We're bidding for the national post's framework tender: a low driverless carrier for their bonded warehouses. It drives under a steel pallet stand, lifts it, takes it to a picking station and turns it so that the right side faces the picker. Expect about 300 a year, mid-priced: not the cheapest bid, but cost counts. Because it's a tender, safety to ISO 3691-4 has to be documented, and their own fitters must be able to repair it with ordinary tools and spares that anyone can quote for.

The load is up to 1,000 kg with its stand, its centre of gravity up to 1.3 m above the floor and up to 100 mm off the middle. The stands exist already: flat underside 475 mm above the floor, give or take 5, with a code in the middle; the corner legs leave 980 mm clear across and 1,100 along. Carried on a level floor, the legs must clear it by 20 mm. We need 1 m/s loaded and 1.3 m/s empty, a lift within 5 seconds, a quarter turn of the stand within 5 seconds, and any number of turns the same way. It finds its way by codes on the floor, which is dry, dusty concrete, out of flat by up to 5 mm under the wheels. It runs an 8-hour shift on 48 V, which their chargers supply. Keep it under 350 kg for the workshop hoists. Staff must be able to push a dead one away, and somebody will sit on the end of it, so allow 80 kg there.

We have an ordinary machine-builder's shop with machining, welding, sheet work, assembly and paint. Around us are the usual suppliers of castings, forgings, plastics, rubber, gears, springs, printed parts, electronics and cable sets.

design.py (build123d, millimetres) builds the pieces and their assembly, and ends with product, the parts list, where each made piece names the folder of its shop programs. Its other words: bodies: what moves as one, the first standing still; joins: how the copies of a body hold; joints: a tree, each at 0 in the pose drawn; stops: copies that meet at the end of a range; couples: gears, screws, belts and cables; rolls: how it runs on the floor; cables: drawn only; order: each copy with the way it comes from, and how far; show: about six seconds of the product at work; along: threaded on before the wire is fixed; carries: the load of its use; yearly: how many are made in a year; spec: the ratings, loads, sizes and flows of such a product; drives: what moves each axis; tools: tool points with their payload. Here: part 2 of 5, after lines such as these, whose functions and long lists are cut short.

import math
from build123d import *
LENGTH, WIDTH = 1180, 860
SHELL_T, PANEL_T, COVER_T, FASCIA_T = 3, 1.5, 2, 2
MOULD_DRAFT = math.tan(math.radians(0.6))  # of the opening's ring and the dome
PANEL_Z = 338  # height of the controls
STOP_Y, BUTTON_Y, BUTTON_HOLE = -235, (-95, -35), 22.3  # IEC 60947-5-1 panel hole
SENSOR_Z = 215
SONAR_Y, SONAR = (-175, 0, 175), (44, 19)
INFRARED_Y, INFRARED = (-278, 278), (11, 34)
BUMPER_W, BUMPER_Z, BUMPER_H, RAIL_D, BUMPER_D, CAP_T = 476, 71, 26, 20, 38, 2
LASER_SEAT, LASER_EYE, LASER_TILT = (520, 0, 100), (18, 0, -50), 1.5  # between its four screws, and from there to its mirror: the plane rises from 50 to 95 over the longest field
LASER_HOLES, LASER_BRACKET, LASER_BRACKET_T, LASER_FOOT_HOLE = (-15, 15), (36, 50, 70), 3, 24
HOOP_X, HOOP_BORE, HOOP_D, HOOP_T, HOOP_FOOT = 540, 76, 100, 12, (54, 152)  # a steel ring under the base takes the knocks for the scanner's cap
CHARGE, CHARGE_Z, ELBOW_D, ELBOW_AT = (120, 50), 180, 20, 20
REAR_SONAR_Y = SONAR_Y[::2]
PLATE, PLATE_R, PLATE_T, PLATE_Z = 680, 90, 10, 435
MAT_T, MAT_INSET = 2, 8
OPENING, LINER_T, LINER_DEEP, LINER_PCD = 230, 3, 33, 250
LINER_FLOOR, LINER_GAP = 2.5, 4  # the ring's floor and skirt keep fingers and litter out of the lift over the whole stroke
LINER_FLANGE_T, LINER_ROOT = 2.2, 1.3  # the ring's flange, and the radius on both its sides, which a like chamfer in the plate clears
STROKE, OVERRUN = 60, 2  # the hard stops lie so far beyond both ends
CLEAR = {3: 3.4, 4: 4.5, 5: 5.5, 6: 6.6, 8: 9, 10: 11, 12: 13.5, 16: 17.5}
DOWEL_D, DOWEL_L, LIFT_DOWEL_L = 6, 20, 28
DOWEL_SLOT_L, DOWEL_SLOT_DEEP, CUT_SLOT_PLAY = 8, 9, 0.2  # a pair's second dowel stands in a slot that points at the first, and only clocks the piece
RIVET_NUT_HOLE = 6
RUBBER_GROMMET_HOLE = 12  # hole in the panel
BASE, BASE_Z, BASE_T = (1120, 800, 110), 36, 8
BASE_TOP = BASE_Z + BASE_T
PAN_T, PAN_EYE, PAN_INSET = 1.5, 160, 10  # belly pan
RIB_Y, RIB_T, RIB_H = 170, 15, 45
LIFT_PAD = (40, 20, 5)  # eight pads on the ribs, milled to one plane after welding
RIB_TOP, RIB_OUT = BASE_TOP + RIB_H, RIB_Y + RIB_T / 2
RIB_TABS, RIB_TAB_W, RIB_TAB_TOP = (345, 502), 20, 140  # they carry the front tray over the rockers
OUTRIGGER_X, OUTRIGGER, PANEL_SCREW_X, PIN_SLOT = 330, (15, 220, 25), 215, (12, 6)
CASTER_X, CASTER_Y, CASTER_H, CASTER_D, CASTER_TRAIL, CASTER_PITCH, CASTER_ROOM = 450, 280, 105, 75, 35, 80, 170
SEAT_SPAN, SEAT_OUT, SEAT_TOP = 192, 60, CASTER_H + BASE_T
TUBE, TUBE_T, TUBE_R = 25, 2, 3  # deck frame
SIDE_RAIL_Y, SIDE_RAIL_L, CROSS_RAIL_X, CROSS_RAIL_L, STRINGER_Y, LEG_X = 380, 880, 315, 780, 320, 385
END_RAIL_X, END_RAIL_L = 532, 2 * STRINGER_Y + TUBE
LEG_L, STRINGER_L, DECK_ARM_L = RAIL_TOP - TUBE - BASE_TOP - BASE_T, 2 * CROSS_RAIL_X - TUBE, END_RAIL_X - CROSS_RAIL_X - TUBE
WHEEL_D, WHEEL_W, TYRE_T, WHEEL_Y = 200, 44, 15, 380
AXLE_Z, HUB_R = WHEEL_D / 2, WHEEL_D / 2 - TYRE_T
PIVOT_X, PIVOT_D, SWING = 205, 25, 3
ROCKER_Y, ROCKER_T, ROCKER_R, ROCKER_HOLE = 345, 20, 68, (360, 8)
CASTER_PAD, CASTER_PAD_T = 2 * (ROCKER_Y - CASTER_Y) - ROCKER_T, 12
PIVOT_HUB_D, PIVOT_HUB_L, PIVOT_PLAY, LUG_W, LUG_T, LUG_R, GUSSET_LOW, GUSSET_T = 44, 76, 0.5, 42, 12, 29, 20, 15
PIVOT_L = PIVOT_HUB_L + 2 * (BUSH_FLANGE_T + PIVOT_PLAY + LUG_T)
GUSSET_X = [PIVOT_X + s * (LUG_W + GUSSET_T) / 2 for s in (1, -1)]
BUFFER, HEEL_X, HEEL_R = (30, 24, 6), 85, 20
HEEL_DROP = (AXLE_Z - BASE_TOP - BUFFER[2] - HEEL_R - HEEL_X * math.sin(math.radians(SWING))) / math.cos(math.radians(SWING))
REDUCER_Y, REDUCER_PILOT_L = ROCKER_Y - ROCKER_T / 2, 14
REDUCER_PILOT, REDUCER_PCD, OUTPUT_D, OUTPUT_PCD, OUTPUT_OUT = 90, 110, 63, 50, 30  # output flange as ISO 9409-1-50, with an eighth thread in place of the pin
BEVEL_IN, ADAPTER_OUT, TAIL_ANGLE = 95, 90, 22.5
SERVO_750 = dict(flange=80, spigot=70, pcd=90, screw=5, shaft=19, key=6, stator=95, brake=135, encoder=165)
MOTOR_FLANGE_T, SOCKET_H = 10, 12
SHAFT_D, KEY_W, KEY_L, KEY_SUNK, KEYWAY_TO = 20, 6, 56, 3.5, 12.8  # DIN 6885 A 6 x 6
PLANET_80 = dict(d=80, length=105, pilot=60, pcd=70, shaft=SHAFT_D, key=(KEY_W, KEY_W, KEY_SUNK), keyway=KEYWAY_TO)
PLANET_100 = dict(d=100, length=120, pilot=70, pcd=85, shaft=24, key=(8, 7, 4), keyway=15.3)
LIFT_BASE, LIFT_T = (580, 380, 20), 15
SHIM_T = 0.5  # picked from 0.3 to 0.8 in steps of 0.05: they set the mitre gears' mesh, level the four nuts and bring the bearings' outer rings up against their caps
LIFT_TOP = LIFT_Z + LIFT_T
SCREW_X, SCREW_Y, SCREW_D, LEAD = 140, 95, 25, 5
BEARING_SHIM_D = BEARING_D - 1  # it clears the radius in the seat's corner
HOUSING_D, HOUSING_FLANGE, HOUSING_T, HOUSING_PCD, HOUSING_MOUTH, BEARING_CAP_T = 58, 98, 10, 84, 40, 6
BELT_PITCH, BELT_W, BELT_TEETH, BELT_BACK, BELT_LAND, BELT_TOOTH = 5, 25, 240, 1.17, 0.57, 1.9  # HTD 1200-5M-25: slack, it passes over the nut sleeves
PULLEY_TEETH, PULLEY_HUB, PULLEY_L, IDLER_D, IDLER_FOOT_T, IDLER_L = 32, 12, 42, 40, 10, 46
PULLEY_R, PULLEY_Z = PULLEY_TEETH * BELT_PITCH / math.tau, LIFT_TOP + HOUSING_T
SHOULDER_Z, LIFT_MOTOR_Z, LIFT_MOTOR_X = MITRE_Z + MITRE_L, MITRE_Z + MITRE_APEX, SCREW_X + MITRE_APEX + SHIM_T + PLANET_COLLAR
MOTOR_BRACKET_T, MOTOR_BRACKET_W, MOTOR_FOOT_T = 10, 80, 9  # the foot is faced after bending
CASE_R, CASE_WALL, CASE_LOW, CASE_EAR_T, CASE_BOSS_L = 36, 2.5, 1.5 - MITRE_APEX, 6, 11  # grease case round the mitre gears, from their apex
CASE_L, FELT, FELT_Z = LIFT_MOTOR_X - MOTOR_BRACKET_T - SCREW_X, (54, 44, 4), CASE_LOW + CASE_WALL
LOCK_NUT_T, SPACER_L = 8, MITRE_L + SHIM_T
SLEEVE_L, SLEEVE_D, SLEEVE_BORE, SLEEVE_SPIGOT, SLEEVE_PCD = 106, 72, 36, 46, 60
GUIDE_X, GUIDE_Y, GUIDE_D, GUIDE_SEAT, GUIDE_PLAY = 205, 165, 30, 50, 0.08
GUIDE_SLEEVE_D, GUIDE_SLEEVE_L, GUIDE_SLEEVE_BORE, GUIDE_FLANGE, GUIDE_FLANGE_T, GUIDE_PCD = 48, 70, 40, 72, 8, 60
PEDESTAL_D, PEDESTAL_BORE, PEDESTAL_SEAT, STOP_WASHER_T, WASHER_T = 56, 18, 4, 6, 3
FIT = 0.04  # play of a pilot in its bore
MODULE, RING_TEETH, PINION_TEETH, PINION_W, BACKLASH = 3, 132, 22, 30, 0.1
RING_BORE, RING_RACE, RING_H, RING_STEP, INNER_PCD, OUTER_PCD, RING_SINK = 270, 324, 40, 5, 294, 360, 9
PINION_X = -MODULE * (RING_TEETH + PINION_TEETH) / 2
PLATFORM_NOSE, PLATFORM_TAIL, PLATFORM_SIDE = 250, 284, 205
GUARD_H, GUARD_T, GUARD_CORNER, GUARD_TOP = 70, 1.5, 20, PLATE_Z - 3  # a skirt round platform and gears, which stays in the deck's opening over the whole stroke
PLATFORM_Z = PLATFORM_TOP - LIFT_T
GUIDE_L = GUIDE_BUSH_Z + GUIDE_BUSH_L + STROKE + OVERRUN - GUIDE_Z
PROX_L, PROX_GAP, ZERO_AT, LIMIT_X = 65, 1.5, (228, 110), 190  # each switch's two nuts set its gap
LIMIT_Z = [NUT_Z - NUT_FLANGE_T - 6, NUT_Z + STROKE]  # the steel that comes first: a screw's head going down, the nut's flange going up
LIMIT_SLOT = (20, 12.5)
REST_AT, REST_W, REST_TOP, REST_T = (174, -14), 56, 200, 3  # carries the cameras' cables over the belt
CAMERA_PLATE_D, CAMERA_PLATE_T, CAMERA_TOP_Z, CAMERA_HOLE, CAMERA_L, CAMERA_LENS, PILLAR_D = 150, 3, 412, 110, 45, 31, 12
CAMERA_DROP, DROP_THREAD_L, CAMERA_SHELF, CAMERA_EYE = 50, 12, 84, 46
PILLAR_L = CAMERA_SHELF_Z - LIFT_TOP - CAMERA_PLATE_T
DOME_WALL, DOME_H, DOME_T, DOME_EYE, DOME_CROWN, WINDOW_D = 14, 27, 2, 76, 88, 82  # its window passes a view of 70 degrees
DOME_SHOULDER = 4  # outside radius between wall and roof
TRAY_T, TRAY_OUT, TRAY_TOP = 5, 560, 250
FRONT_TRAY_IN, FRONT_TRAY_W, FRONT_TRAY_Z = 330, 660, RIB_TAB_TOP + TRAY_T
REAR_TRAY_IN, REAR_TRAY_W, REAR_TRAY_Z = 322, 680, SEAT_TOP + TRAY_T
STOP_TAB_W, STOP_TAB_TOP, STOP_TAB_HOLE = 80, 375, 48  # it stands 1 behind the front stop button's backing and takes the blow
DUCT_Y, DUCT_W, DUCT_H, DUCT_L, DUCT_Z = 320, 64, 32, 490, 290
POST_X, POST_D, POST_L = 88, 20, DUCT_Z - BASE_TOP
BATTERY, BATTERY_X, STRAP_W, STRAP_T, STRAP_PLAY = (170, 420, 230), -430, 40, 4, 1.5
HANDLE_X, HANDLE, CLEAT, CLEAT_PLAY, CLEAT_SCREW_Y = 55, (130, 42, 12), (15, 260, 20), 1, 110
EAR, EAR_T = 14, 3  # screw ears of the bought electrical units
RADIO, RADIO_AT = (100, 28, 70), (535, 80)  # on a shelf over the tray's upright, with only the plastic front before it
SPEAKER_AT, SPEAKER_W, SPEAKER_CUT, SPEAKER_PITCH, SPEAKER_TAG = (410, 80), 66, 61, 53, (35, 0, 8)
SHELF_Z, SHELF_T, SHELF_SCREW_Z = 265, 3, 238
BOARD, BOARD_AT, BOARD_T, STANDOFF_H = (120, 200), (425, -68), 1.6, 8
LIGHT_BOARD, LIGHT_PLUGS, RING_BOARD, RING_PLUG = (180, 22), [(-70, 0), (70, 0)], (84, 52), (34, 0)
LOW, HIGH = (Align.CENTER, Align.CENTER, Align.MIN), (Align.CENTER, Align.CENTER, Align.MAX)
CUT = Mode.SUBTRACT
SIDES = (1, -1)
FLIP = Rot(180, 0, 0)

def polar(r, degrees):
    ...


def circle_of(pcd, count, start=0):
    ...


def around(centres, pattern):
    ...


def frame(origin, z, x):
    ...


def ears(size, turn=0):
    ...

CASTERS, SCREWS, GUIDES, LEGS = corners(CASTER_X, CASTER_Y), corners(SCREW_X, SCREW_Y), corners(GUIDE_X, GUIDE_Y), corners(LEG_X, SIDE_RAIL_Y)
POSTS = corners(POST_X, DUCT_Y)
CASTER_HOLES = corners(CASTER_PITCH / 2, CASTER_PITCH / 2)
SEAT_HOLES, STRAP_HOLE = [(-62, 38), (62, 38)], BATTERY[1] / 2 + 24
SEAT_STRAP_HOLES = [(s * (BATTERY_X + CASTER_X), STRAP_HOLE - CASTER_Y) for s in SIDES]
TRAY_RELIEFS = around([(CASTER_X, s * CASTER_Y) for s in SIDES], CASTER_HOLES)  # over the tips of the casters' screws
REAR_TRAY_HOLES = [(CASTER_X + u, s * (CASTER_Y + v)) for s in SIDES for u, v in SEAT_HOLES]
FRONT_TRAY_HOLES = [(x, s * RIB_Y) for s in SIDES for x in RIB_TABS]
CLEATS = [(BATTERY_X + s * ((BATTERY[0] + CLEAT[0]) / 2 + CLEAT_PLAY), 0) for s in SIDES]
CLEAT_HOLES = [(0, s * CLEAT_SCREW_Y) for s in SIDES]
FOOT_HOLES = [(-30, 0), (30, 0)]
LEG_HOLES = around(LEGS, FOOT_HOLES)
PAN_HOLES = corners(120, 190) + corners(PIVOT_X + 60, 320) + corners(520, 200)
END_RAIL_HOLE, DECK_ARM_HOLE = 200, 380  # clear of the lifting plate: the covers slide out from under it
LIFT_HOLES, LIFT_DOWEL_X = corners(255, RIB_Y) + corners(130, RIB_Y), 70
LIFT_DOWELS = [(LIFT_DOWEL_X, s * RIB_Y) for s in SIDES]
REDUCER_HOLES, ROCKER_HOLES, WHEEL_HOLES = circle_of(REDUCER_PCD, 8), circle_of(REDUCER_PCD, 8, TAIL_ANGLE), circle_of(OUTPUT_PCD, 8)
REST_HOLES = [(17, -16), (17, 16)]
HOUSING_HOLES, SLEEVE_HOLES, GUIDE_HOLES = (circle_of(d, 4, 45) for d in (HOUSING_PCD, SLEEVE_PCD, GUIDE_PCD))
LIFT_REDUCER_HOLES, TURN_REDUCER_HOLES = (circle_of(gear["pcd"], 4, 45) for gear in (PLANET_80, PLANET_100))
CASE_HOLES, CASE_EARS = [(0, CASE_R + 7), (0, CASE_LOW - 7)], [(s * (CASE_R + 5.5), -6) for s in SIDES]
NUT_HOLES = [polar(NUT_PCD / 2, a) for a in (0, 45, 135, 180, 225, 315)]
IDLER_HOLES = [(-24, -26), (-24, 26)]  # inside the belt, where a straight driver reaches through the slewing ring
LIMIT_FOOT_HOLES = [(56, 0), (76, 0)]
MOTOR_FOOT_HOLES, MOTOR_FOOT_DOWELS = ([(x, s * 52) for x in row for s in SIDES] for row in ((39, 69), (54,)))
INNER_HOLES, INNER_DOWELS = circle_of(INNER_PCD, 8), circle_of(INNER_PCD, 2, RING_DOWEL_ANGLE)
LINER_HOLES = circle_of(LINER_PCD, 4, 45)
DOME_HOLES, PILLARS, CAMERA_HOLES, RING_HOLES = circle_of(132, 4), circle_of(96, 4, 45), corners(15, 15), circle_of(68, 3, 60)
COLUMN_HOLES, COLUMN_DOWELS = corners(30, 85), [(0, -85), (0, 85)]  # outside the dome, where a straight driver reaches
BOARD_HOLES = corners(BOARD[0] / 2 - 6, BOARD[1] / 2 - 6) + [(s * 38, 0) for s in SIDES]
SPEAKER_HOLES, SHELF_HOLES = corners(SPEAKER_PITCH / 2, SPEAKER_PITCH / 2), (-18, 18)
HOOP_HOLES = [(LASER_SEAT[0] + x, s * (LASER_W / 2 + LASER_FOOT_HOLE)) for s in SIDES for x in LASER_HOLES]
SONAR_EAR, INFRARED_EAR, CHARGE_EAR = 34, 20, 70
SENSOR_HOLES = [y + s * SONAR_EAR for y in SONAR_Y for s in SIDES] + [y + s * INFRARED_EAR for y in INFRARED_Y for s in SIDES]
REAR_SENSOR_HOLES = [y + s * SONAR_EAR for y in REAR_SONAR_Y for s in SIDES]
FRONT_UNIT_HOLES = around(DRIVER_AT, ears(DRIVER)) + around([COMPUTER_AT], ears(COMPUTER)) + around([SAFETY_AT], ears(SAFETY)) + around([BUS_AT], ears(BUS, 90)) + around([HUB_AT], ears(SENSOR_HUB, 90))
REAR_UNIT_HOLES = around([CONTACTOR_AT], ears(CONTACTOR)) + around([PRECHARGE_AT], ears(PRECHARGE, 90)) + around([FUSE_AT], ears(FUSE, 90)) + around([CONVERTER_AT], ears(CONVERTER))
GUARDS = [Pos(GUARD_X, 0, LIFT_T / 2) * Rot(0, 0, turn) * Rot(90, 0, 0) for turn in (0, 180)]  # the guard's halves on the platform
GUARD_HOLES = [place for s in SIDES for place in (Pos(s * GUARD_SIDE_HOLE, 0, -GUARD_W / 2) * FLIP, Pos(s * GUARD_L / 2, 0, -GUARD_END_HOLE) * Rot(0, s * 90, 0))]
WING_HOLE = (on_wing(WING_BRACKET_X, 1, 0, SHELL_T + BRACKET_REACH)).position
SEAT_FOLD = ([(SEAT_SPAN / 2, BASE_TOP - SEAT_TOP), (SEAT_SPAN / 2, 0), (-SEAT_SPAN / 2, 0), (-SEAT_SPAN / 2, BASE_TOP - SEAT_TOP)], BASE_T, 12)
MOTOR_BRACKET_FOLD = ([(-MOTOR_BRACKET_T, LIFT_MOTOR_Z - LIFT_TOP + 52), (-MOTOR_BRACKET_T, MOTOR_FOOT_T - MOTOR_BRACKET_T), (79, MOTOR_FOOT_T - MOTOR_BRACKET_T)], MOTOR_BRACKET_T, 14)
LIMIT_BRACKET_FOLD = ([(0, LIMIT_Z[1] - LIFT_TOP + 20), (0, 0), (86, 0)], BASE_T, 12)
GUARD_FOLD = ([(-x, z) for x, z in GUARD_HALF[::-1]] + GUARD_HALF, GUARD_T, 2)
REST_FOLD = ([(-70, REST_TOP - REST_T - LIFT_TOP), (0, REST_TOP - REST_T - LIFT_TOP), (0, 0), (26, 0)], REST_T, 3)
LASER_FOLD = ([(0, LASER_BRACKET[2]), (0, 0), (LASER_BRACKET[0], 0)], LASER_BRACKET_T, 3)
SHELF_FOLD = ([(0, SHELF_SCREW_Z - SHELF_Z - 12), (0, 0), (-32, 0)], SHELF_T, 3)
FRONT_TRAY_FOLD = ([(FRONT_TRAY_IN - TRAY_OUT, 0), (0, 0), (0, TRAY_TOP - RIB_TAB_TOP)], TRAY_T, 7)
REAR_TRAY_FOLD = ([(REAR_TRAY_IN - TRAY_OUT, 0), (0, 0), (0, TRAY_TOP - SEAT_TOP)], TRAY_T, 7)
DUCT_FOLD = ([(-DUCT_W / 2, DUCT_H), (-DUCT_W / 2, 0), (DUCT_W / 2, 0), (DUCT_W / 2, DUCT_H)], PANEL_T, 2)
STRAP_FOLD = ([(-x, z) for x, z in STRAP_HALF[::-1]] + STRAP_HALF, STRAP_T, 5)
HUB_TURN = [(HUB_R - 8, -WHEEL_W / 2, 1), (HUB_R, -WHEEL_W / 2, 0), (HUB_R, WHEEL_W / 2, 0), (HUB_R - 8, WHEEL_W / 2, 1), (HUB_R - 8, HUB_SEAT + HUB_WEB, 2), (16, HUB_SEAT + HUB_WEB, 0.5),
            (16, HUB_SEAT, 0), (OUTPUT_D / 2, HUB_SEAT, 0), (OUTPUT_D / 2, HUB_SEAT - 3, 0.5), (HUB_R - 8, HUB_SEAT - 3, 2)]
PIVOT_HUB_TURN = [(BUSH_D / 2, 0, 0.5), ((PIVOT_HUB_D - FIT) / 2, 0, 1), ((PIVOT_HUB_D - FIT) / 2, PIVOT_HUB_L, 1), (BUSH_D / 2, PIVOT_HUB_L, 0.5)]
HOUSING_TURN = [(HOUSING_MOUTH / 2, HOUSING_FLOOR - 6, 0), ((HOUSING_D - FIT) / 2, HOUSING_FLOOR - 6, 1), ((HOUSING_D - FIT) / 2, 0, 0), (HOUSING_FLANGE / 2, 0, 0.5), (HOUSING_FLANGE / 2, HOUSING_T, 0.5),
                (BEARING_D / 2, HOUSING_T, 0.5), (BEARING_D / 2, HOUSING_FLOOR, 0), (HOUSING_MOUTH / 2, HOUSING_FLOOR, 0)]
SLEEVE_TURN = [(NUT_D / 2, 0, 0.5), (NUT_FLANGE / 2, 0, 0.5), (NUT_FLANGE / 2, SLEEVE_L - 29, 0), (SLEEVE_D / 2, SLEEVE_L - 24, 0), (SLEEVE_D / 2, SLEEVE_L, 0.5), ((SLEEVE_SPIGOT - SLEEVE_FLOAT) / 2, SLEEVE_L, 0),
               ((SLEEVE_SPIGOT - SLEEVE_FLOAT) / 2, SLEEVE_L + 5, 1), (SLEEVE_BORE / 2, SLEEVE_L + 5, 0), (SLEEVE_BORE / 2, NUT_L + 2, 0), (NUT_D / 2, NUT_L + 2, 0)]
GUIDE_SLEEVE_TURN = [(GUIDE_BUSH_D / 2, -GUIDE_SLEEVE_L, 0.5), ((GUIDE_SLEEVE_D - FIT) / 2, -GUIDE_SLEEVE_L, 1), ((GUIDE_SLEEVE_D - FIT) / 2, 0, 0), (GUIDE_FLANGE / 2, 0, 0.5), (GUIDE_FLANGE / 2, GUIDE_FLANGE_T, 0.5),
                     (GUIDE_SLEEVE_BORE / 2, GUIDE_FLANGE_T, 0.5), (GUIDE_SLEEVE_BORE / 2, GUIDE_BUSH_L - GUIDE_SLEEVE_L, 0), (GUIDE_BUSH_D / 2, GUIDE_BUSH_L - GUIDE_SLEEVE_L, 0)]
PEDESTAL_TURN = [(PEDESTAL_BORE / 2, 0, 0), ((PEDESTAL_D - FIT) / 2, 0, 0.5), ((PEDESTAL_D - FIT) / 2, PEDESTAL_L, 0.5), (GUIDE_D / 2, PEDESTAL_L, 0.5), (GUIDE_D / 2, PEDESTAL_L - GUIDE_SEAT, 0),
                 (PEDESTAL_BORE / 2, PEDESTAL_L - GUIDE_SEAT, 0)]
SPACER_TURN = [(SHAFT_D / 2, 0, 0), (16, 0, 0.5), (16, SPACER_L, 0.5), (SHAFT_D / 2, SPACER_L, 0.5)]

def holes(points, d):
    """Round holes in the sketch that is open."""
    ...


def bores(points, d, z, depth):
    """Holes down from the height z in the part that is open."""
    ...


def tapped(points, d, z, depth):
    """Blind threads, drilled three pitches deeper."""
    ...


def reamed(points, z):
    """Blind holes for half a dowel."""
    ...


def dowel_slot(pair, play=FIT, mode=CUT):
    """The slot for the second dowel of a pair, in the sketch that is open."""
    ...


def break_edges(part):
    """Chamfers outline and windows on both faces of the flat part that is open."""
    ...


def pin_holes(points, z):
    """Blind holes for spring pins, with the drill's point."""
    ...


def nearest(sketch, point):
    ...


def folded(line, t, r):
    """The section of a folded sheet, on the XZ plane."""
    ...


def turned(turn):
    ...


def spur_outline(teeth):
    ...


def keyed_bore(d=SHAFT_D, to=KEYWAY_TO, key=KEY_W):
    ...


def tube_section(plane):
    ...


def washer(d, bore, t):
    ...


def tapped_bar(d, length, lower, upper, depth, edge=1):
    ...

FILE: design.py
def make_opening_ring():
    inner, outer, flange, top = OPENING / 2, OPENING / 2 + LINER_T - 0.3, LINER_PCD / 2 + 6, PLATE_T + MAT_T - 0.5
    above, below = (top + LINER_T) * MOULD_DRAFT, LINER_DEEP * MOULD_DRAFT
    eye, floor = CAMERA_PLATE_D / 2 + LINER_GAP, LINER_FLOOR - LINER_DEEP
    hem, hem_z = eye - 2 * STROKE * MOULD_DRAFT, -LINER_DEEP - STROKE  # the skirt round the camera plate
    with BuildPart() as part:
        with BuildSketch(Plane.XZ) as section:
            Polygon((inner - below, floor), (eye, floor), (hem, hem_z), (hem + LINER_FLOOR, hem_z), (eye + LINER_FLOOR, -LINER_DEEP), (outer - below, -LINER_DEEP),
                    (outer, -LINER_FLANGE_T), (flange, -LINER_FLANGE_T), (flange, 0), (outer, 0), (outer - above, top), (inner + above, top), align=None)
            fillet(section.vertices().group_by(Axis.Y)[-1], 0.8)
            fillet([nearest(section, (inner, floor)), nearest(section, (eye + LINER_FLOOR, -LINER_DEEP))], 1.5)
            fillet([nearest(section, (outer, -LINER_DEEP)), nearest(section, (eye, floor))], 1.5 + LINER_FLOOR)
            fillet([nearest(section, (outer, z)) for z in (0, -LINER_FLANGE_T)], LINER_ROOT)
        revolve(axis=Axis.Z)
        bores(LINER_HOLES, CLEAR[4], 0, LINER_FLANGE_T)  # in the flange under the plate
    return part.part


def dome_body(inset):
    """All that lies under the dome's outside (inset = 0) or its inside."""
    r, wall, top = CAMERA_PLATE_D / 2 - inset, DOME_WALL - 0.75 * inset, DOME_H - inset
    with BuildPart() as part:
        with BuildSketch(Plane.XZ) as section:
            with BuildLine():
                side = Polyline((DOME_CROWN / 2, top), (0, top), (0, 0), (r, 0), (r - 2 * wall * MOULD_DRAFT, wall))
                TangentArc(side @ 0, side @ 1, tangent=(1, 0))
            make_face()
            fillet(nearest(section, (r, wall)), DOME_SHOULDER - inset)
        revolve(axis=Axis.Z)
    return part.part


def make_camera_dome():
    with BuildPart() as part:
        add(dome_body(0))
        add(dome_body(DOME_T), mode=CUT)
        with BuildSketch():  # screw bosses
            with Locations(*DOME_HOLES):
                Circle(4.2)
        extrude(amount=DOME_H, taper=-0.6)
        add(dome_body(0), mode=Mode.INTERSECT)
        with Locations(*DOME_HOLES):
            Cone(1.7, 1.55, DOME_WALL + 1, align=LOW, mode=CUT)
        with Locations((0, 0, DOME_H - DOME_T)):  # ledge for the window
            Cone(WINDOW_D / 2 + 0.5, DOME_CROWN / 2 - 1, DOME_T, align=HIGH)
        fillet(part.edges(Select.LAST).sort_by(SortBy.LENGTH)[-1], DOME_T / 2)
        bores([(0, 0)], WINDOW_D + 0.3, DOME_H, DOME_T)
        bores([(0, 0)], DOME_EYE, DOME_H, DOME_H)
    return part.part


def make_camera_window():
    with BuildPart() as part:
        Cylinder(WINDOW_D / 2, DOME_T, align=LOW)
    return part.part


# ======== Chassis and deck frame


def base_outline(inset=0):
    with BuildSketch() as outline:
        RectangleRounded(BASE[0] - 2 * inset, BASE[1] - 2 * inset, BASE[2] - inset)
        with Locations(*[(0, s * BASE[1] / 2) for s in SIDES]):  # wheel and reducer
            RectangleRounded(WHEEL_D, 100, 10, mode=CUT)
            RectangleRounded(140, 420, 10, mode=CUT)
        holes(CASTERS, CASTER_ROOM)
    return outline.sketch


def make_base_plate():
    with BuildPart() as part:
        with BuildSketch():
            add(base_outline())
            for rear, front in ((-525, -372), (-344, PIVOT_X - 45), (PIVOT_X + 45, HOOP_X - 70)):  # between the cross ribs: the lower camera's view, and the way to the lock nuts
                with Locations(((rear + front) / 2, 0)):
                    RectangleRounded(front - rear, 280, 30, mode=CUT)
            for rear, front in ((-312, -215), (-190, -95), (95, PIVOT_X - 45)):
                with Locations(*[((rear + front) / 2, s * 252) for s in SIDES]):
                    RectangleRounded(front - rear, 100, 20, mode=CUT)
            with Locations((BASE[0] / 2, 0)):  # the scanner comes out forward
                SlotCenterToCenter(BASE[0] - 2 * HOOP_X, HOOP_BORE, mode=CUT)
            holes(HOOP_HOLES, CLEAR[5])
            holes(POSTS, CLEAR[6])
            holes(LEG_HOLES, CLEAR[8])
            holes(PAN_HOLES, 5)
        extrude(amount=BASE_T)
        break_edges(part)
    return part.part


def make_belly_pan():
    with BuildPart() as part:
        with BuildSketch():
            add(base_outline(PAN_INSET))
            Circle(PAN_EYE / 2, mode=CUT)
            with Locations(*[(s * SPEAKER_AT[0], 0) for s in SIDES]), GridLocations(16, 130, 5, 2):  # air and sound
                SlotOverall(110, 6, rotation=90, mode=CUT)
            with Locations(*[(0, s * BASE[1] / 2) for s in SIDES]):  # round the screws of the deck frame and the cable trays' posts
                RectangleRounded(2 * LEG_X + 84, 60, 10, mode=CUT)
                RectangleRounded(2 * POST_X + 24, 184, 10, mode=CUT)
            with Locations((HOOP_X, 0)):
                RectangleRounded(HOOP_D + 8, HOOP_FOOT[1] + 8, 10, mode=CUT)
            holes(PAN_HOLES, CLEAR[5])
        extrude(amount=PAN_T)
        break_edges(part)
    return part.part


def make_long_rib():
    end, bumper, tab = LENGTH / 2 - SHELL_T, BUMPER_Z - BASE_TOP, RIB_TAB_TOP - BASE_TOP
    half = [(BASE[0] / 2 - 5, 0), (end, bumper - 11), (end, bumper + 11), (CASTER_X, RIB_H)]
    with BuildPart() as part:
        with BuildSketch():
            Polygon(*half, *[(-x, y) for x, y in half[::-1]], align=None)
            with Locations(*[(x, tab / 2) for x in RIB_TABS]):
                Rectangle(RIB_TAB_W, tab)
            with Locations(*[(s * GUIDE_X, RIB_H) for s in SIDES]):  # room for the guide posts' screws
                RectangleRounded(36, 26, 7, mode=CUT)
        extrude(amount=RIB_T / 2, both=True)
        with Locations(Rot(-90, 0, 0)):
            tapped([(x, 0) for x, y in LIFT_HOLES if y > 0], 8, RIB_H, 18)
            tapped([(x, 0) for x in RIB_TABS], 6, tab, 12)
            reamed([(LIFT_DOWEL_X, 0)], RIB_H)
        with Locations(*[Rot(0, s * 90, 0) for s in SIDES]):
            tapped([(0, bumper)], 6, end, 15)
    return part.part


def make_lift_pad():
    with BuildPart() as part:
        Box(*LIFT_PAD, align=LOW)
        Hole(CLEAR[8] / 2)
    return part.part


def make_cross_rib():
    with BuildPart() as part:
        Box(BASE_T, 2 * RIB_Y - RIB_T, RIB_H)
    return part.part


def make_outrigger():
    with BuildPart() as part:
        Box(*OUTRIGGER)
        pin_holes([(0, SIDE_RAIL_Y - RIB_OUT - OUTRIGGER[1] / 2)], OUTRIGGER[2] / 2)
    return part.part


def make_caster_seat():
    with BuildPart() as part:
        extrude(Pos(0, SEAT_OUT) * folded(*SEAT_FOLD), amount=SEAT_OUT + CASTER_Y - RIB_OUT, dir=(0, -1, 0))
        bores(CASTER_HOLES, 8, 0, BASE_T)
        bores(SEAT_HOLES + SEAT_STRAP_HOLES, 6, 0, BASE_T)
    return part.part


def make_side_rail():
    with BuildPart() as part:
        extrude(tube_section(Plane.YZ), amount=SIDE_RAIL_L / 2, both=True)
        bores([(s * x, y) for s in SIDES for x, y in ((PANEL_SCREW_X, 0), (WING_HOLE.X, WING_HOLE.Y - SIDE_RAIL_Y))], RIVET_NUT_HOLE, TUBE / 2, TUBE_T)
        bores([(s * LEG_X, 0) for s in SIDES], 3.5, 0, TUBE)  # vents of the legs
    return part.part


def make_cross_rail():
    with BuildPart() as part:
        extrude(tube_section(Plane.YZ), amount=CROSS_RAIL_L / 2, both=True)
    return part.part


def make_stringer():
    with BuildPart() as part:
        extrude(tube_section(Plane.YZ), amount=STRINGER_L / 2, both=True)
        bores([(0, 0)], 3.5, TUBE / 2, TUBE_T)  # vent
    return part.part


def make_deck_arm():
    with BuildPart() as part:
        extrude(tube_section(Plane.YZ), amount=DECK_ARM_L)
        bores([(DECK_ARM_HOLE - CROSS_RAIL_X - TUBE / 2, 0)], RIVET_NUT_HOLE, TUBE / 2, TUBE_T)
    return part.part


def make_end_rail():
    with BuildPart() as part:
        extrude(tube_section(Plane.YZ), amount=END_RAIL_L / 2, both=True)
        bores([(s * END_RAIL_HOLE, 0) for s in SIDES], RIVET_NUT_HOLE, TUBE / 2, TUBE_T)
    return part.part


def make_frame_leg():
    with BuildPart() as part:
        extrude(tube_section(Plane.XY), amount=LEG_L)
    return part.part


def make_frame_foot():
    with BuildPart() as part:
        with BuildSketch():
            RectangleRounded(80, 36, 5)
            holes(FOOT_HOLES, 8)
        extrude(amount=BASE_T)
    return part.part


# ======== Wheels and rockers


def make_tyre():
    with BuildPart() as part:
        Cylinder(WHEEL_D / 2, WHEEL_W)
        fillet(part.edges().filter_by(GeomType.CIRCLE), 4)
        Hole(HUB_R)
    return part.part


def make_wheel_hub():
    with BuildPart() as part:
        revolve(turned(HUB_TURN), Axis.Z)
        bores(WHEEL_HOLES, CLEAR[6], WHEEL_W / 2, WHEEL_W)
        bores(circle_of(110, 6), 25, WHEEL_W / 2, WHEEL_W)
    return part.part


def make_rocker():
    nose, heel = CASTER_X + CASTER_PAD / 2, PIVOT_X + HEEL_X
    with BuildPart() as part:
        with BuildSketch():
            Polygon((0, -32), (GUSSET_X[0], -32), (heel, -21), (nose, -12), (nose, 25), (PIVOT_X, 55), (0, 30), align=None)
            Circle(ROCKER_R)
            with Locations(*[(PIVOT_X + s * HEEL_X, -HEEL_DROP) for s in SIDES]):  # heels that meet the buffers
                Circle(HEEL_R)
            holes([*ROCKER_HOLES, ROCKER_HOLE], CLEAR[8])
        extrude(amount=ROCKER_T / 2, both=True)
        break_edges(part)
        bores([(0, 0)], REDUCER_PILOT, ROCKER_T / 2, ROCKER_T)
        bores([(PIVOT_X, 0)], PIVOT_HUB_D, ROCKER_T / 2, ROCKER_T)
        chamfer(part.edges().filter_by(GeomType.CIRCLE).filter_by(lambda e: e.is_closed and e.radius > CLEAR[8]), 0.5)
    return part.part


def make_rocker_hub():
    with BuildPart() as part:
        revolve(turned(PIVOT_HUB_TURN), Axis.Z)
    return part.part


def make_caster_pad():
    with BuildPart() as part:
        with BuildSketch():
            RectangleRounded(CASTER_PAD, CASTER_PAD, 5)
            holes(CASTER_HOLES, 8)
        extrude(amount=CASTER_PAD_T)
    return part.part


def make_pivot_lug():
    with BuildPart() as part:
        with BuildSketch():
            Circle(LUG_R)
            Rectangle(LUG_W, AXLE_Z - BASE_TOP, align=(Align.CENTER, Align.MAX))
            Circle(PIVOT_D / 2, mode=CUT)
        extrude(amount=LUG_T / 2, both=True)
    return part.part


def make_pivot_gusset():
    end, step = (ROCKER_Y + s * PIVOT_L / 2 - RIB_OUT for s in SIDES)
    with BuildPart() as part:
        with BuildSketch():
            Polygon((0, 0), (end, 0), (end, GUSSET_LOW), (step, GUSSET_LOW), (step, RIB_H), (0, RIB_H), align=None)
        extrude(amount=GUSSET_T / 2, both=True)
    return part.part


def make_pivot_pin():
    return tapped_bar(PIVOT_D - FIT, PIVOT_L, 6, 6, 16)


def make_support_post():
    return tapped_bar(POST_D, POST_L, 6, 6, 14, edge=0)


def make_buffer():
    with BuildPart() as part:
        with BuildSketch():
            RectangleRounded(*BUFFER[:2], 4)
        extrude(amount=BUFFER[2])
    return part.part


# ======== Lift and turntable


def seats(points, d, z):
    """Bored seats right through, with a lead-in."""
    with Locations(*[(x, y, z) for x, y in points]):
        CounterSinkHole(d / 2, d / 2 + 0.5, counter_sink_angle=90)


def belt_loop(idler_x):
    """The belt's pitch line, anticlockwise: (centre, radius, from, to) of each wrap, the radius negative on an idler, the angles those of the outward normal."""
    idler_r = IDLER_D / 2 + BELT_BACK
    dip = math.degrees(math.asin((PULLEY_R + idler_r) / math.hypot(SCREW_Y, idler_x - SCREW_X)) - math.atan2(idler_x - SCREW_X, SCREW_Y))
    half = [((SCREW_X, SCREW_Y), PULLEY_R, -dip, 90), ((-SCREW_X, SCREW_Y), PULLEY_R, 90, 180 + dip), ((-idler_x, 0), -idler_r, 180 + dip, 180 - dip)]
    return [(Vector(s * x, s * y), r, a + turn, b + turn) for s, turn in ((1, 0), (-1, 180)) for (x, y), r, a, b in half]


def belt_runs(idler_x):
    """For each wrap its length, and that of the straight run after it."""
    loop = belt_loop(idler_x)
    return [(r * math.radians(b - a), (c2 + polar(r2, a2) - c - polar(r, b)).length) for (c, r, a, b), (c2, r2, a2, _) in zip(loop, loop[1:] + loop[:1])]


def tight_idler():
    """Where the idlers stand when the belt is tight."""
    low, high = SCREW_X - IDLER_D, SCREW_X + IDLER_D
    for _ in range(40):
        middle = (low + high) / 2
        low, high = (middle, high) if sum(map(sum, belt_runs(middle))) > BELT_TEETH * BELT_PITCH else (low, middle)
    return low


IDLER_X = tight_idler()
BELT_LOOP, BELT_RUNS = belt_loop(IDLER_X), belt_runs(IDLER_X)
PULLEY_TURNS = [BELT_LOOP[k][2] - math.degrees(sum(map(sum, BELT_RUNS[:k])) % BELT_PITCH / PULLEY_R) for k in (0, 1, 3, 4)]  # grooves meet the belt's teeth
IDLER_FOOT_HOLES = [(s * (IDLER_X + u), v) for s in SIDES for u, v in IDLER_HOLES]
BRACKET_HOLES, BRACKET_DOWELS = (around([(LIFT_MOTOR_X, SCREW_Y)], pattern) for pattern in (MOTOR_FOOT_HOLES, MOTOR_FOOT_DOWELS))


def make_lift_base():
    with BuildPart() as part:
        with BuildSketch():
            RectangleRounded(*LIFT_BASE)
            with Locations(*GUIDES):
                Circle(PEDESTAL_D / 2 + 7)
            Circle(CAMERA_HOLE / 2, mode=CUT)
            with Locations((-LIFT_BASE[0] / 2, 0)):  # under the turn motor
                RectangleRounded(190, 250, 25, mode=CUT)
            with Locations((238, -25)):
                RectangleRounded(70, 80, 20, mode=CUT)
            holes(LIFT_HOLES, CLEAR[8])
            holes(LIFT_DOWELS, DOWEL_D)
            holes(GUIDES, CLEAR[16])
            holes(around(SCREWS, HOUSING_HOLES), 6)
            holes(BRACKET_HOLES + IDLER_FOOT_HOLES, 8)
            holes(around([(LIMIT_X, -SCREW_Y)], LIMIT_FOOT_HOLES) + around([REST_AT], REST_HOLES) + COLUMN_HOLES, 5)
        extrude(amount=LIFT_T)
        seats(SCREWS, HOUSING_D, LIFT_T)
        reamed(BRACKET_DOWELS + COLUMN_DOWELS, LIFT_T)
        bores(GUIDES, PEDESTAL_D, LIFT_T, PEDESTAL_SEAT)
        chamfer(part.edges().filter_by(GeomType.CIRCLE).filter_by(lambda e: e.is_closed and abs(e.radius - PEDESTAL_D / 2) < 0.01).group_by(Axis.Z)[-1], 0.5)
    return part.part


def make_platform():
    half = [(PLATFORM_NOSE, PLATFORM_SIDE), (145, PLATFORM_SIDE), (110, 170), (-125, 170), (-160, PLATFORM_SIDE), (-PLATFORM_NOSE, PLATFORM_SIDE), (-PLATFORM_NOSE, 84), (-PLATFORM_TAIL, 50)]
    with BuildPart() as part:
        with BuildSketch() as outline:
            Polygon(*half, *[(x, -y) for x, y in half[::-1]], align=None)
            fillet(outline.vertices(), 35)
            Circle(RING_BORE / 2 - 10, mode=CUT)
            with Locations((205, 0)):
                SlotOverall(110, 44, rotation=90, mode=CUT)
            holes(INNER_HOLES, 8)
            holes(around(GUIDES, GUIDE_HOLES), 5)
            holes(around(SCREWS, SLEEVE_HOLES) + around([(PINION_X, 0)], TURN_REDUCER_HOLES), CLEAR[6])
            holes([ZERO_AT], 12.5)
        extrude(amount=LIFT_T)
        bores(around(SCREWS, SLEEVE_HOLES), 11, LIFT_T, 7)
        seats(SCREWS, SLEEVE_SPIGOT, LIFT_T)
        seats(GUIDES, GUIDE_SLEEVE_D, LIFT_T)
        seats([(PINION_X, 0)], PLANET_100["pilot"], LIFT_T)
        reamed(INNER_DOWELS[:1], LIFT_T)
        with BuildSketch(Plane.XY.offset(LIFT_T)):
            dowel_slot(INNER_DOWELS, mode=Mode.ADD)
        extrude(amount=-DOWEL_SLOT_DEEP, mode=CUT)
        with Locations(*GUARDS), Locations(*GUARD_HOLES):
            tapped([(0, 0)], 4, -GUARD_T, 10)
    return part.part

def make_bearing_housing():
    with BuildPart() as part:
        revolve(turned(HOUSING_TURN), Axis.Z)
        bores(HOUSING_HOLES, CLEAR[6], HOUSING_T, HOUSING_T)
    return part.part


def make_bearing_cap():
    with BuildPart() as part:
        with BuildSketch():
            Circle(HOUSING_FLANGE / 2)
            Circle(HOUSING_MOUTH / 2, mode=CUT)
            holes(HOUSING_HOLES, CLEAR[6])
        extrude(amount=BEARING_CAP_T)
    return part.part


def make_bearing_shim():
    with BuildPart() as part:
        with BuildSketch():
            Circle(BEARING_SHIM_D / 2)
            Circle(HOUSING_MOUTH / 2, mode=CUT)
        extrude(amount=SHIM_T)
    return part.part


def make_nut_sleeve():
    with BuildPart() as part:
        revolve(turned(SLEEVE_TURN), Axis.Z)
        tapped(SLEEVE_HOLES, 6, SLEEVE_L, 14)
        with Locations(FLIP):
            tapped(NUT_HOLES, 6, 0, 14)
    return part.part


def make_screw_spacer():
    with BuildPart() as part:
        revolve(turned(SPACER_TURN), Axis.Z)
        extrude(keyed_bore(), amount=SPACER_L, mode=CUT)
    return part.part


def make_sleeve_shim():
    with BuildPart() as part:
        with BuildSketch():
            Circle(SLEEVE_D / 2)
            Circle(SLEEVE_SPIGOT / 2, mode=CUT)
            holes(SLEEVE_HOLES, CLEAR[6])
        extrude(amount=SHIM_T)
    return part.part


def make_gear_shim():
    with BuildPart() as part:
        Cylinder(16, SHIM_T, align=LOW)
        extrude(keyed_bore(SHAFT_D + 0.3, KEYWAY_TO, KEY_W + 0.3), amount=SHIM_T, mode=CUT)
    return part.part


def make_stop_washer():
    return washer(GUIDE_SLEEVE_BORE - 1, 12.3, STOP_WASHER_T)


def make_end_washer():
    return washer(32, CLEAR[6], WASHER_T)


def make_guide_post():
    return tapped_bar(GUIDE_D - FIT, GUIDE_L, 16, 12, 30)


def make_guide_pedestal():
    with BuildPart() as part:
        revolve(turned(PEDESTAL_TURN), Axis.Z)
    return part.part


def make_guide_sleeve():
    with BuildPart() as part:
        revolve(turned(GUIDE_SLEEVE_TURN), Axis.Z)
        bores(GUIDE_HOLES, CLEAR[5], GUIDE_FLANGE_T, GUIDE_FLANGE_T)
    return part.part


def make_idler_foot():
    with BuildPart() as part:
        with BuildSketch():
            with Locations((-15, 0)):
                RectangleRounded(58, 82, 8)
            holes([(0, 0)], 8)
            with Locations(*IDLER_HOLES):
                SlotOverall(22, CLEAR[8], mode=CUT)
        extrude(amount=IDLER_FOOT_T)
    return part.part


def bent_motor_bracket():
    toe, underside = MOTOR_BRACKET_FOLD[0][-1]
    with BuildPart() as part:
        extrude(folded(*MOTOR_BRACKET_FOLD), amount=MOTOR_BRACKET_W / 2, both=True)
        with BuildSketch(Plane.XY.offset(underside)):
            with Locations((toe - 25, 0)):
                RectangleRounded(50, 126, 6)
        extrude(amount=MOTOR_BRACKET_T)
        with Locations(Plane.YZ):
            bores([(0, LIFT_MOTOR_Z - LIFT_TOP)], PLANET_80["pilot"], 0, MOTOR_BRACKET_T)
    return part.part


def make_motor_bracket():
    axis = [(0, LIFT_MOTOR_Z - LIFT_TOP)]
    with BuildPart() as part:
        add(bent_motor_bracket())
        split(bisect_by=Plane.XY)
        with Locations(Plane.YZ):
            seats(axis, PLANET_80["pilot"], 0)
            bores(around(axis, LIFT_REDUCER_HOLES), CLEAR[6], 0, MOTOR_BRACKET_T)
            bores(around(axis, CASE_HOLES), 4, 0, MOTOR_BRACKET_T)
        bores(MOTOR_FOOT_HOLES, CLEAR[8], MOTOR_FOOT_T, MOTOR_FOOT_T)
        bores(MOTOR_FOOT_DOWELS[:1], DOWEL_D, MOTOR_FOOT_T, MOTOR_FOOT_T)
        with BuildSketch():
            dowel_slot(MOTOR_FOOT_DOWELS, mode=Mode.ADD)
        extrude(amount=MOTOR_FOOT_T, mode=CUT)
    return part.part


def case_plan(inset, z):
    with BuildSketch(Plane.XY.offset(z)) as plan:
        Circle(CASE_R - inset)
        Rectangle(CASE_L, 2 * (CASE_R - inset), align=(Align.MIN, Align.CENTER))
    return plan.sketch


def whole_gear_case():
    """The grease case before it is parted at the screw's axis; the motor bracket closes its open end."""
    floor = FELT_Z + FELT[2] + 2
    with BuildPart() as part:
        extrude(case_plan(0, CASE_LOW), amount=CASE_R - CASE_LOW)
        with BuildSketch(Plane.YZ.offset(-CASE_EAR_T)):
            with Locations((0, CASE_EARS[0][1])):
                SlotCenterToCenter(2 * CASE_EARS[0][0], 10)
        extrude(amount=CASE_EAR_T + CASE_BOSS_L)
        extrude(case_plan(CASE_WALL, floor), amount=CASE_R - CASE_WALL - floor, mode=CUT)
        bores([(0, 0)], SCREW_D + 1, CASE_R, CASE_WALL)
        bores([(0, 0)], FELT[1] + 1, floor, floor - CASE_LOW)
        bores([(0, 0)], FELT[0], FELT_Z + FELT[2], FELT[2])
    return part.part


def make_gear_case():
    with BuildPart() as part:
        add(whole_gear_case())
        split(bisect_by=Plane.YZ)
        with BuildSketch(Plane.YZ.offset(CASE_L)):  # lugs on the motor bracket
            with Locations(*CASE_HOLES):
                RectangleRounded(24, 16, 1)
            holes(CASE_HOLES, CLEAR[4])
        extrude(amount=-EAR_T)
        with Locations(Plane.YZ):
            bores(CASE_EARS, 3.4, CASE_BOSS_L, CASE_BOSS_L)
    return part.part


def make_gear_case_cap():
    with BuildPart() as part:
        add(whole_gear_case())
        split(bisect_by=Plane.YZ, keep=Keep.BOTTOM)
        with Locations(Plane.YZ):
            bores(CASE_EARS, CLEAR[4], 0, CASE_EAR_T)
    return part.part


def make_limit_bracket():
    with BuildPart() as part:
        extrude(folded(*LIMIT_BRACKET_FOLD), amount=16, both=True)
        bores(LIMIT_FOOT_HOLES, CLEAR[5], BASE_T, BASE_T)
        with BuildSketch(Plane.YZ):  # slots, to set where the switches trip
            with Locations(*[(0, z - LIFT_TOP) for z in LIMIT_Z]):
                SlotOverall(*LIMIT_SLOT, rotation=90)
        extrude(amount=BASE_T, mode=CUT)
    return part.part


def make_pinion():
    bore = PLANET_100["shaft"]
    with BuildPart() as part:
        extrude(spur_outline(PINION_TEETH), amount=PINION_W, dir=(0, 0, 1))
        extrude(keyed_bore(bore, PLANET_100["keyway"], PLANET_100["key"][0]), amount=PINION_W, mode=CUT)
        with Locations(FLIP):
            CounterSinkHole(bore / 2, bore / 2 + 0.5, counter_sink_angle=90)
    return part.part


def make_lift_guard():
    with BuildPart() as part:
        extrude(Pos(0, GUARD_TOP - PLATFORM_Z - LIFT_T / 2) * folded(*GUARD_FOLD), amount=GUARD_H, dir=(0, -1, 0))
        with Locations(*GUARD_HOLES):
            bores([(0, 0)], CLEAR[5], 0, GUARD_T)  # wide, for what the bends are off
    return part.part


# ======== Carriers of the electrics


def camera_holes():
    """For a camera, in the sketch that is open."""
    Circle(12, mode=CUT)
    holes(CAMERA_HOLES, CLEAR[3])


def ring_light_holes():
    """For a ring light and its lead, in the sketch that is open."""
    holes(RING_HOLES, 3)
    holes([RING_PLUG], RUBBER_GROMMET_HOLE + 0.1)


def make_camera_plate():
    with BuildPart() as part:
        with BuildSketch():
            Circle(CAMERA_PLATE_D / 2)
            Circle(CAMERA_EYE / 2, mode=CUT)
            ring_light_holes()
            holes(PILLARS + DOME_HOLES, CLEAR[5])
        extrude(amount=CAMERA_PLATE_T)
    return part.part


def make_camera_shelf():
    with BuildPart() as part:
        with BuildSketch():
            RectangleRounded(CAMERA_SHELF, CAMERA_SHELF, 8)
            holes(circle_of(CAMERA_SHELF, 4), 32)  # the ring light's lead passes, however it is turned
            camera_holes()
            holes(PILLARS, CLEAR[5])
        extrude(amount=CAMERA_PLATE_T)
    return part.part


def make_column_foot():
    with BuildPart() as part:
        with BuildSketch():
            Circle(CAMERA_HOLE / 2 + 10)
            RectangleRounded(80, 190, 10)
            camera_holes()
            ring_light_holes()
            holes(PILLARS + COLUMN_HOLES, CLEAR[5])
            holes(COLUMN_DOWELS[:1], DOWEL_D)
            dowel_slot(COLUMN_DOWELS, CUT_SLOT_PLAY)
        extrude(amount=CAMERA_PLATE_T)
    return part.part


def make_camera_pillar():
    return tapped_bar(PILLAR_D, PILLAR_L, 5, 5, DROP_THREAD_L, edge=0)


def make_front_tray():
    upright = Plane.YZ.shift_origin((0, 0, -RIB_TAB_TOP))
    with BuildPart() as part:
        extrude(folded(*FRONT_TRAY_FOLD), amount=FRONT_TRAY_W / 2, both=True)
        with BuildSketch(upright) as tab:
            with Locations((STOP_Y, TRAY_TOP)):
                Rectangle(STOP_TAB_W, STOP_TAB_TOP - TRAY_TOP, align=(Align.CENTER, Align.MIN))
            fillet(tab.vertices().group_by(Axis.Y)[-1], 20)
            holes([(STOP_Y, PANEL_Z)], STOP_TAB_HOLE)
        extrude(amount=-TRAY_T)
        with Locations((-TRAY_OUT, 0, 0)):
            bores(FRONT_TRAY_HOLES, CLEAR[6], TRAY_T, TRAY_T)
            bores(FRONT_UNIT_HOLES + around([SPEAKER_AT], SPEAKER_HOLES), 4, TRAY_T, TRAY_T)
            bores(around([BOARD_AT], BOARD_HOLES), 3, TRAY_T, TRAY_T)
            bores([SPEAKER_AT], SPEAKER_CUT, TRAY_T, TRAY_T)
        with Locations(upright):
            bores([(y, SENSOR_Z) for y in SENSOR_HOLES], 4, 0, TRAY_T)
            bores([(y, SENSOR_Z) for y in SONAR_Y + INFRARED_Y], 16, 0, TRAY_T)
            bores([(RADIO_AT[1] + y, SHELF_SCREW_Z) for y in SHELF_HOLES], 5, 0, TRAY_T)
    return part.part


def make_rear_tray():
    with BuildPart() as part:
        extrude(folded(*REAR_TRAY_FOLD), amount=REAR_TRAY_W / 2, both=True)
        with Locations((-TRAY_OUT, 0, 0)):
            bores(REAR_TRAY_HOLES + [(-x, y) for x, y in around(CLEATS, CLEAT_HOLES)], CLEAR[6], TRAY_T, TRAY_T)
            bores(TRAY_RELIEFS, CLEAR[10], TRAY_T, TRAY_T)
            bores([(-x, -y) for x, y in REAR_UNIT_HOLES], 4, TRAY_T, TRAY_T)
            bores([(-BATTERY_X, s * STRAP_HOLE) for s in SIDES], CLEAR[8], TRAY_T, TRAY_T)
        with Locations(Pos(0, 0, -SEAT_TOP) * Location(Plane.YZ)):
            bores([(s * CHARGE_EAR, CHARGE_Z) for s in SIDES] + [(y, SENSOR_Z) for y in REAR_SENSOR_HOLES], 4, 0, TRAY_T)
            bores([(y, SENSOR_Z) for y in REAR_SONAR_Y], 16, 0, TRAY_T)
            bores([(0, CHARGE_Z)], ELBOW_D + 4, 0, TRAY_T)
    return part.part


def make_battery_cleat():
    with BuildPart() as part:
        Box(*CLEAT)
        with Locations(FLIP):
            tapped(CLEAT_HOLES, 6, CLEAT[2] / 2, 13)
    return part.part


def make_battery_strap():
    with BuildPart() as part:
        extrude(folded(*STRAP_FOLD), amount=STRAP_W / 2, both=True)
        bores([(s * STRAP_HOLE, 0) for s in SIDES], CLEAR[6], STRAP_T, STRAP_T)
    return part.part


def make_cable_tray():
    with BuildPart() as part:
        extrude(folded(*DUCT_FOLD), amount=DUCT_L / 2, both=True)
        bores([(0, s * POST_X) for s in SIDES], CLEAR[6], PANEL_T, PANEL_T)
        with BuildSketch():  # slots for cable ties
            with GridLocations(36, 140, 2, 4):
                SlotOverall(10, 4, rotation=90)
        extrude(amount=PANEL_T, mode=CUT)
    return part.part


def make_cable_rest():
    with BuildPart() as part:
        extrude(folded(*REST_FOLD), amount=REST_W / 2, both=True)
        bores(REST_HOLES, CLEAR[5], REST_T, REST_T)
        with BuildSketch(Plane.XY.offset(REST_TOP - LIFT_TOP)):  # slots for cable ties
            with Locations((-39, 0)), GridLocations(36, 42, 2, 2):
                SlotOverall(10, 4)
        extrude(amount=-REST_T, mode=CUT)
    return part.part


def make_radio_bracket():
    with BuildPart() as part:
        extrude(folded(*SHELF_FOLD), amount=RADIO[0] / 2 + EAR + 2, both=True)
        bores(around([(RADIO_AT[0] - TRAY_OUT + TRAY_T, 0)], ears(RADIO, 90)), 4, 0, SHELF_T)
        with BuildSketch(Plane.YZ):  # slots, to level it
            with Locations(*[(y, SHELF_SCREW_Z - SHELF_Z) for y in SHELF_HOLES]):
                SlotOverall(10, CLEAR[5], rotation=90)
        extrude(amount=-SHELF_T, mode=CUT)
    return part.part


def make_laser_bracket():
    with BuildPart() as part:
        extrude(folded(*LASER_FOLD), amount=LASER_BRACKET[1] / 2, both=True)
        with BuildSketch(Plane.YZ):  # slots, to set the scan plane's height and tilt
            with Locations(*[(y, LASER_SEAT[2] - BASE_TOP) for y in LASER_HOLES]):
                SlotOverall(9, CLEAR[5], rotation=90)
        extrude(amount=LASER_BRACKET_T, mode=CUT)
        with BuildSketch():  # slots, to close up to the scanner
            with Locations(*[(LASER_FOOT_HOLE, y) for y in LASER_HOLES]):
                SlotOverall(9, CLEAR[5])
        extrude(amount=LASER_BRACKET_T, mode=CUT)
    return part.part


def make_scanner_hoop():
    with BuildPart() as part:
        with BuildSketch():
            with Locations((LASER_SEAT[0], 0)):
                RectangleRounded(*HOOP_FOOT, 10)
            with Locations((HOOP_X, 0)):
                Circle(HOOP_D / 2)
                Circle(HOOP_BORE / 2, mode=CUT)
            holes(HOOP_HOLES, 5)
        extrude(amount=HOOP_T)
    return part.part


# ======== Bought drive parts


def motor_section(servo, z):
    """A servo motor's body, its corners fluted for the driver."""
    with BuildSketch(Plane.XY.offset(z)) as section:
        Rectangle(servo["flange"], servo["flange"])
        with PolarLocations(servo["pcd"] / 2 + 14, 4, 45):
            Circle(20, mode=CUT)
    return section.sketch


def motor_socket(servo, stage):
    """Where the cable leaves the plug on the motor's stator or encoder."""
    return frame((servo["flange"] / 2 + SOCKET_H, 0, 15 - servo[stage]), (1, 0, 0), (0, 0, 1))


def plug(d=14):
    """A keyed round plug in its socket, under each open place."""
    Cylinder(d / 2, SOCKET_H + 1, align=HIGH)
    with Locations((d / 2, 0, -4)):
        Box(3, 3, SOCKET_H - 3, align=HIGH)


def make_motor_stator(servo):
    with BuildPart() as part:
        with BuildSketch():
            RectangleRounded(servo["flange"], servo["flange"], 5)
            holes(circle_of(servo["pcd"], 4, 45), CLEAR[servo["screw"]])
        extrude(amount=-MOTOR_FLANGE_T)
        extrude(motor_section(servo, -MOTOR_FLANGE_T), amount=MOTOR_FLANGE_T - servo["stator"])
        Cylinder((servo["spigot"] - FIT) / 2, 3, align=LOW)
        with Locations(motor_socket(servo, "stator")):
            plug(18)
        Hole(servo["shaft"] / 2 + 0.03)
        bores([(0, 0)], servo["flange"] / 2 + 1, -15, servo["stator"] - 30)
    return part.part


def make_motor_rotor(servo):
    with BuildPart() as part:
        with Locations((0, 0, -servo["brake"] - 10)):
            Cylinder(servo["shaft"] / 2, servo["brake"] + 42, align=LOW)
        chamfer(part.edges().filter_by(GeomType.CIRCLE), 0.5)
        with Locations((0, 0, -15.1)):  # magnets
            Cylinder(servo["flange"] / 4, servo["stator"] - 30.2, align=HIGH)
        with Locations((servo["shaft"] / 2, 0, 19)):  # key
            Box(4, servo["key"], 22)
    return part.part


def make_motor_brake(servo):
    with BuildPart() as part:
        extrude(motor_section(servo, -servo["stator"]), amount=servo["stator"] - servo["brake"])
        bores([(0, 0)], servo["shaft"] + 1, 0, servo["brake"])
    return part.part


def make_motor_encoder(servo):
    with BuildPart() as part:
        extrude(motor_section(servo, -servo["brake"]), amount=servo["brake"] - servo["encoder"])
        chamfer(part.edges().group_by(Axis.Z)[0], 2)
        with Locations(motor_socket(servo, "encoder")):
            plug()
        bores([(0, 0)], servo["shaft"] + 1, -servo["brake"], 11)
    return part.part


def motor_seat(servo, reach):
    """A reducer's motor face, at the open place, with Z out of it: spigot bore, threads, and room for the input shaft."""
    bores([(0, 0)], servo["spigot"], 0, 4)
    bores([(0, 0)], 28, 0, 6)
    bores([(0, 0)], 34.06, -5.9, 30.2)
    bores([(0, 0)], 14, 0, reach)
    bores(circle_of(servo["pcd"], 4, 45), servo["screw"], 0, 14)


def make_reducer_input(servo, reach):
    with BuildPart() as part:
        with Locations((0, 0, 6)):
            Cylinder(17, 30, align=LOW)
            Cylinder(6, reach - 6, align=LOW)
        extrude(keyed_bore(servo["shaft"], servo["shaft"] / 2 + 2.3, servo["key"]), amount=33, mode=CUT)
    return part.part


def make_wheel_reducer():
    with BuildPart() as part:
        Cylinder((REDUCER_PILOT - FIT) / 2, REDUCER_PILOT_L, align=LOW)
        chamfer(part.edges().sort_by(Axis.Z)[-1], 1)
        Cylinder(REDUCER_PCD / 2 + 9, 13, align=HIGH)
        Cylinder(REDUCER_PILOT / 2 - 1, BEVEL_IN, align=HIGH)  # planetary stage
        with BuildSketch(Plane.XY.offset(-BEVEL_IN)):  # bevel stage
            RectangleRounded(REDUCER_PILOT, REDUCER_PILOT, 14)
        extrude(amount=REDUCER_PILOT / 2, both=True)
        motor_face = Plane(frame((ADAPTER_OUT, 0, -BEVEL_IN), (1, 0, 0), (0, 1, 0)))
        with BuildSketch(motor_face):
            RectangleRounded(SERVO_750["flange"], SERVO_750["flange"], 5)
        extrude(amount=-ADAPTER_OUT)
        with Locations(motor_face):
            motor_seat(SERVO_750, ADAPTER_OUT)
        bores(REDUCER_HOLES, 8, 0, 13)
        bores([(0, 0)], OUTPUT_D + 0.06, OUTPUT_OUT, OUTPUT_OUT)
        bores([(0, 0)], 72.06, 0.1, 30.2)
        bores([(0, 0)], 31, 0, BEVEL_IN + 16)
    return part.part


def make_wheel_flange():
    with BuildPart() as part:
        Cylinder((OUTPUT_D - FIT) / 2, OUTPUT_OUT, align=LOW)
        chamfer(part.edges().sort_by(Axis.Z)[-1], 0.6)
        Cylinder(36, 30, align=HIGH)  # planet carrier, between the output bearings
        Cylinder(15, BEVEL_IN + 15, align=HIGH)
        bores(WHEEL_HOLES, 6, OUTPUT_OUT, 14)
    return part.part


def make_planetary_reducer(gear, servo):
    with BuildPart() as part:
        Cylinder((gear["pilot"] - FIT) / 2, 3, align=LOW)
        chamfer(part.edges().sort_by(Axis.Z)[-1], 0.5)
        Cylinder(gear["d"] / 2 - 0.5, gear["length"] - 30, align=HIGH)
        with BuildSketch(Plane.XY.offset(-gear["length"])):
            RectangleRounded(servo["flange"], servo["flange"], 5)
        extrude(amount=30)
        with Locations(Pos(0, 0, -gear["length"]) * FLIP):
            motor_seat(servo, gear["length"])
        bores(circle_of(gear["pcd"], 4, 45), 6, 0, 14)
        bores([(0, 0)], gear["shaft"] + 5.06, 3, 10)
        bores([(0, 0)], gear["pilot"] - 9.94, -4.9, 40.2)
    return part.part
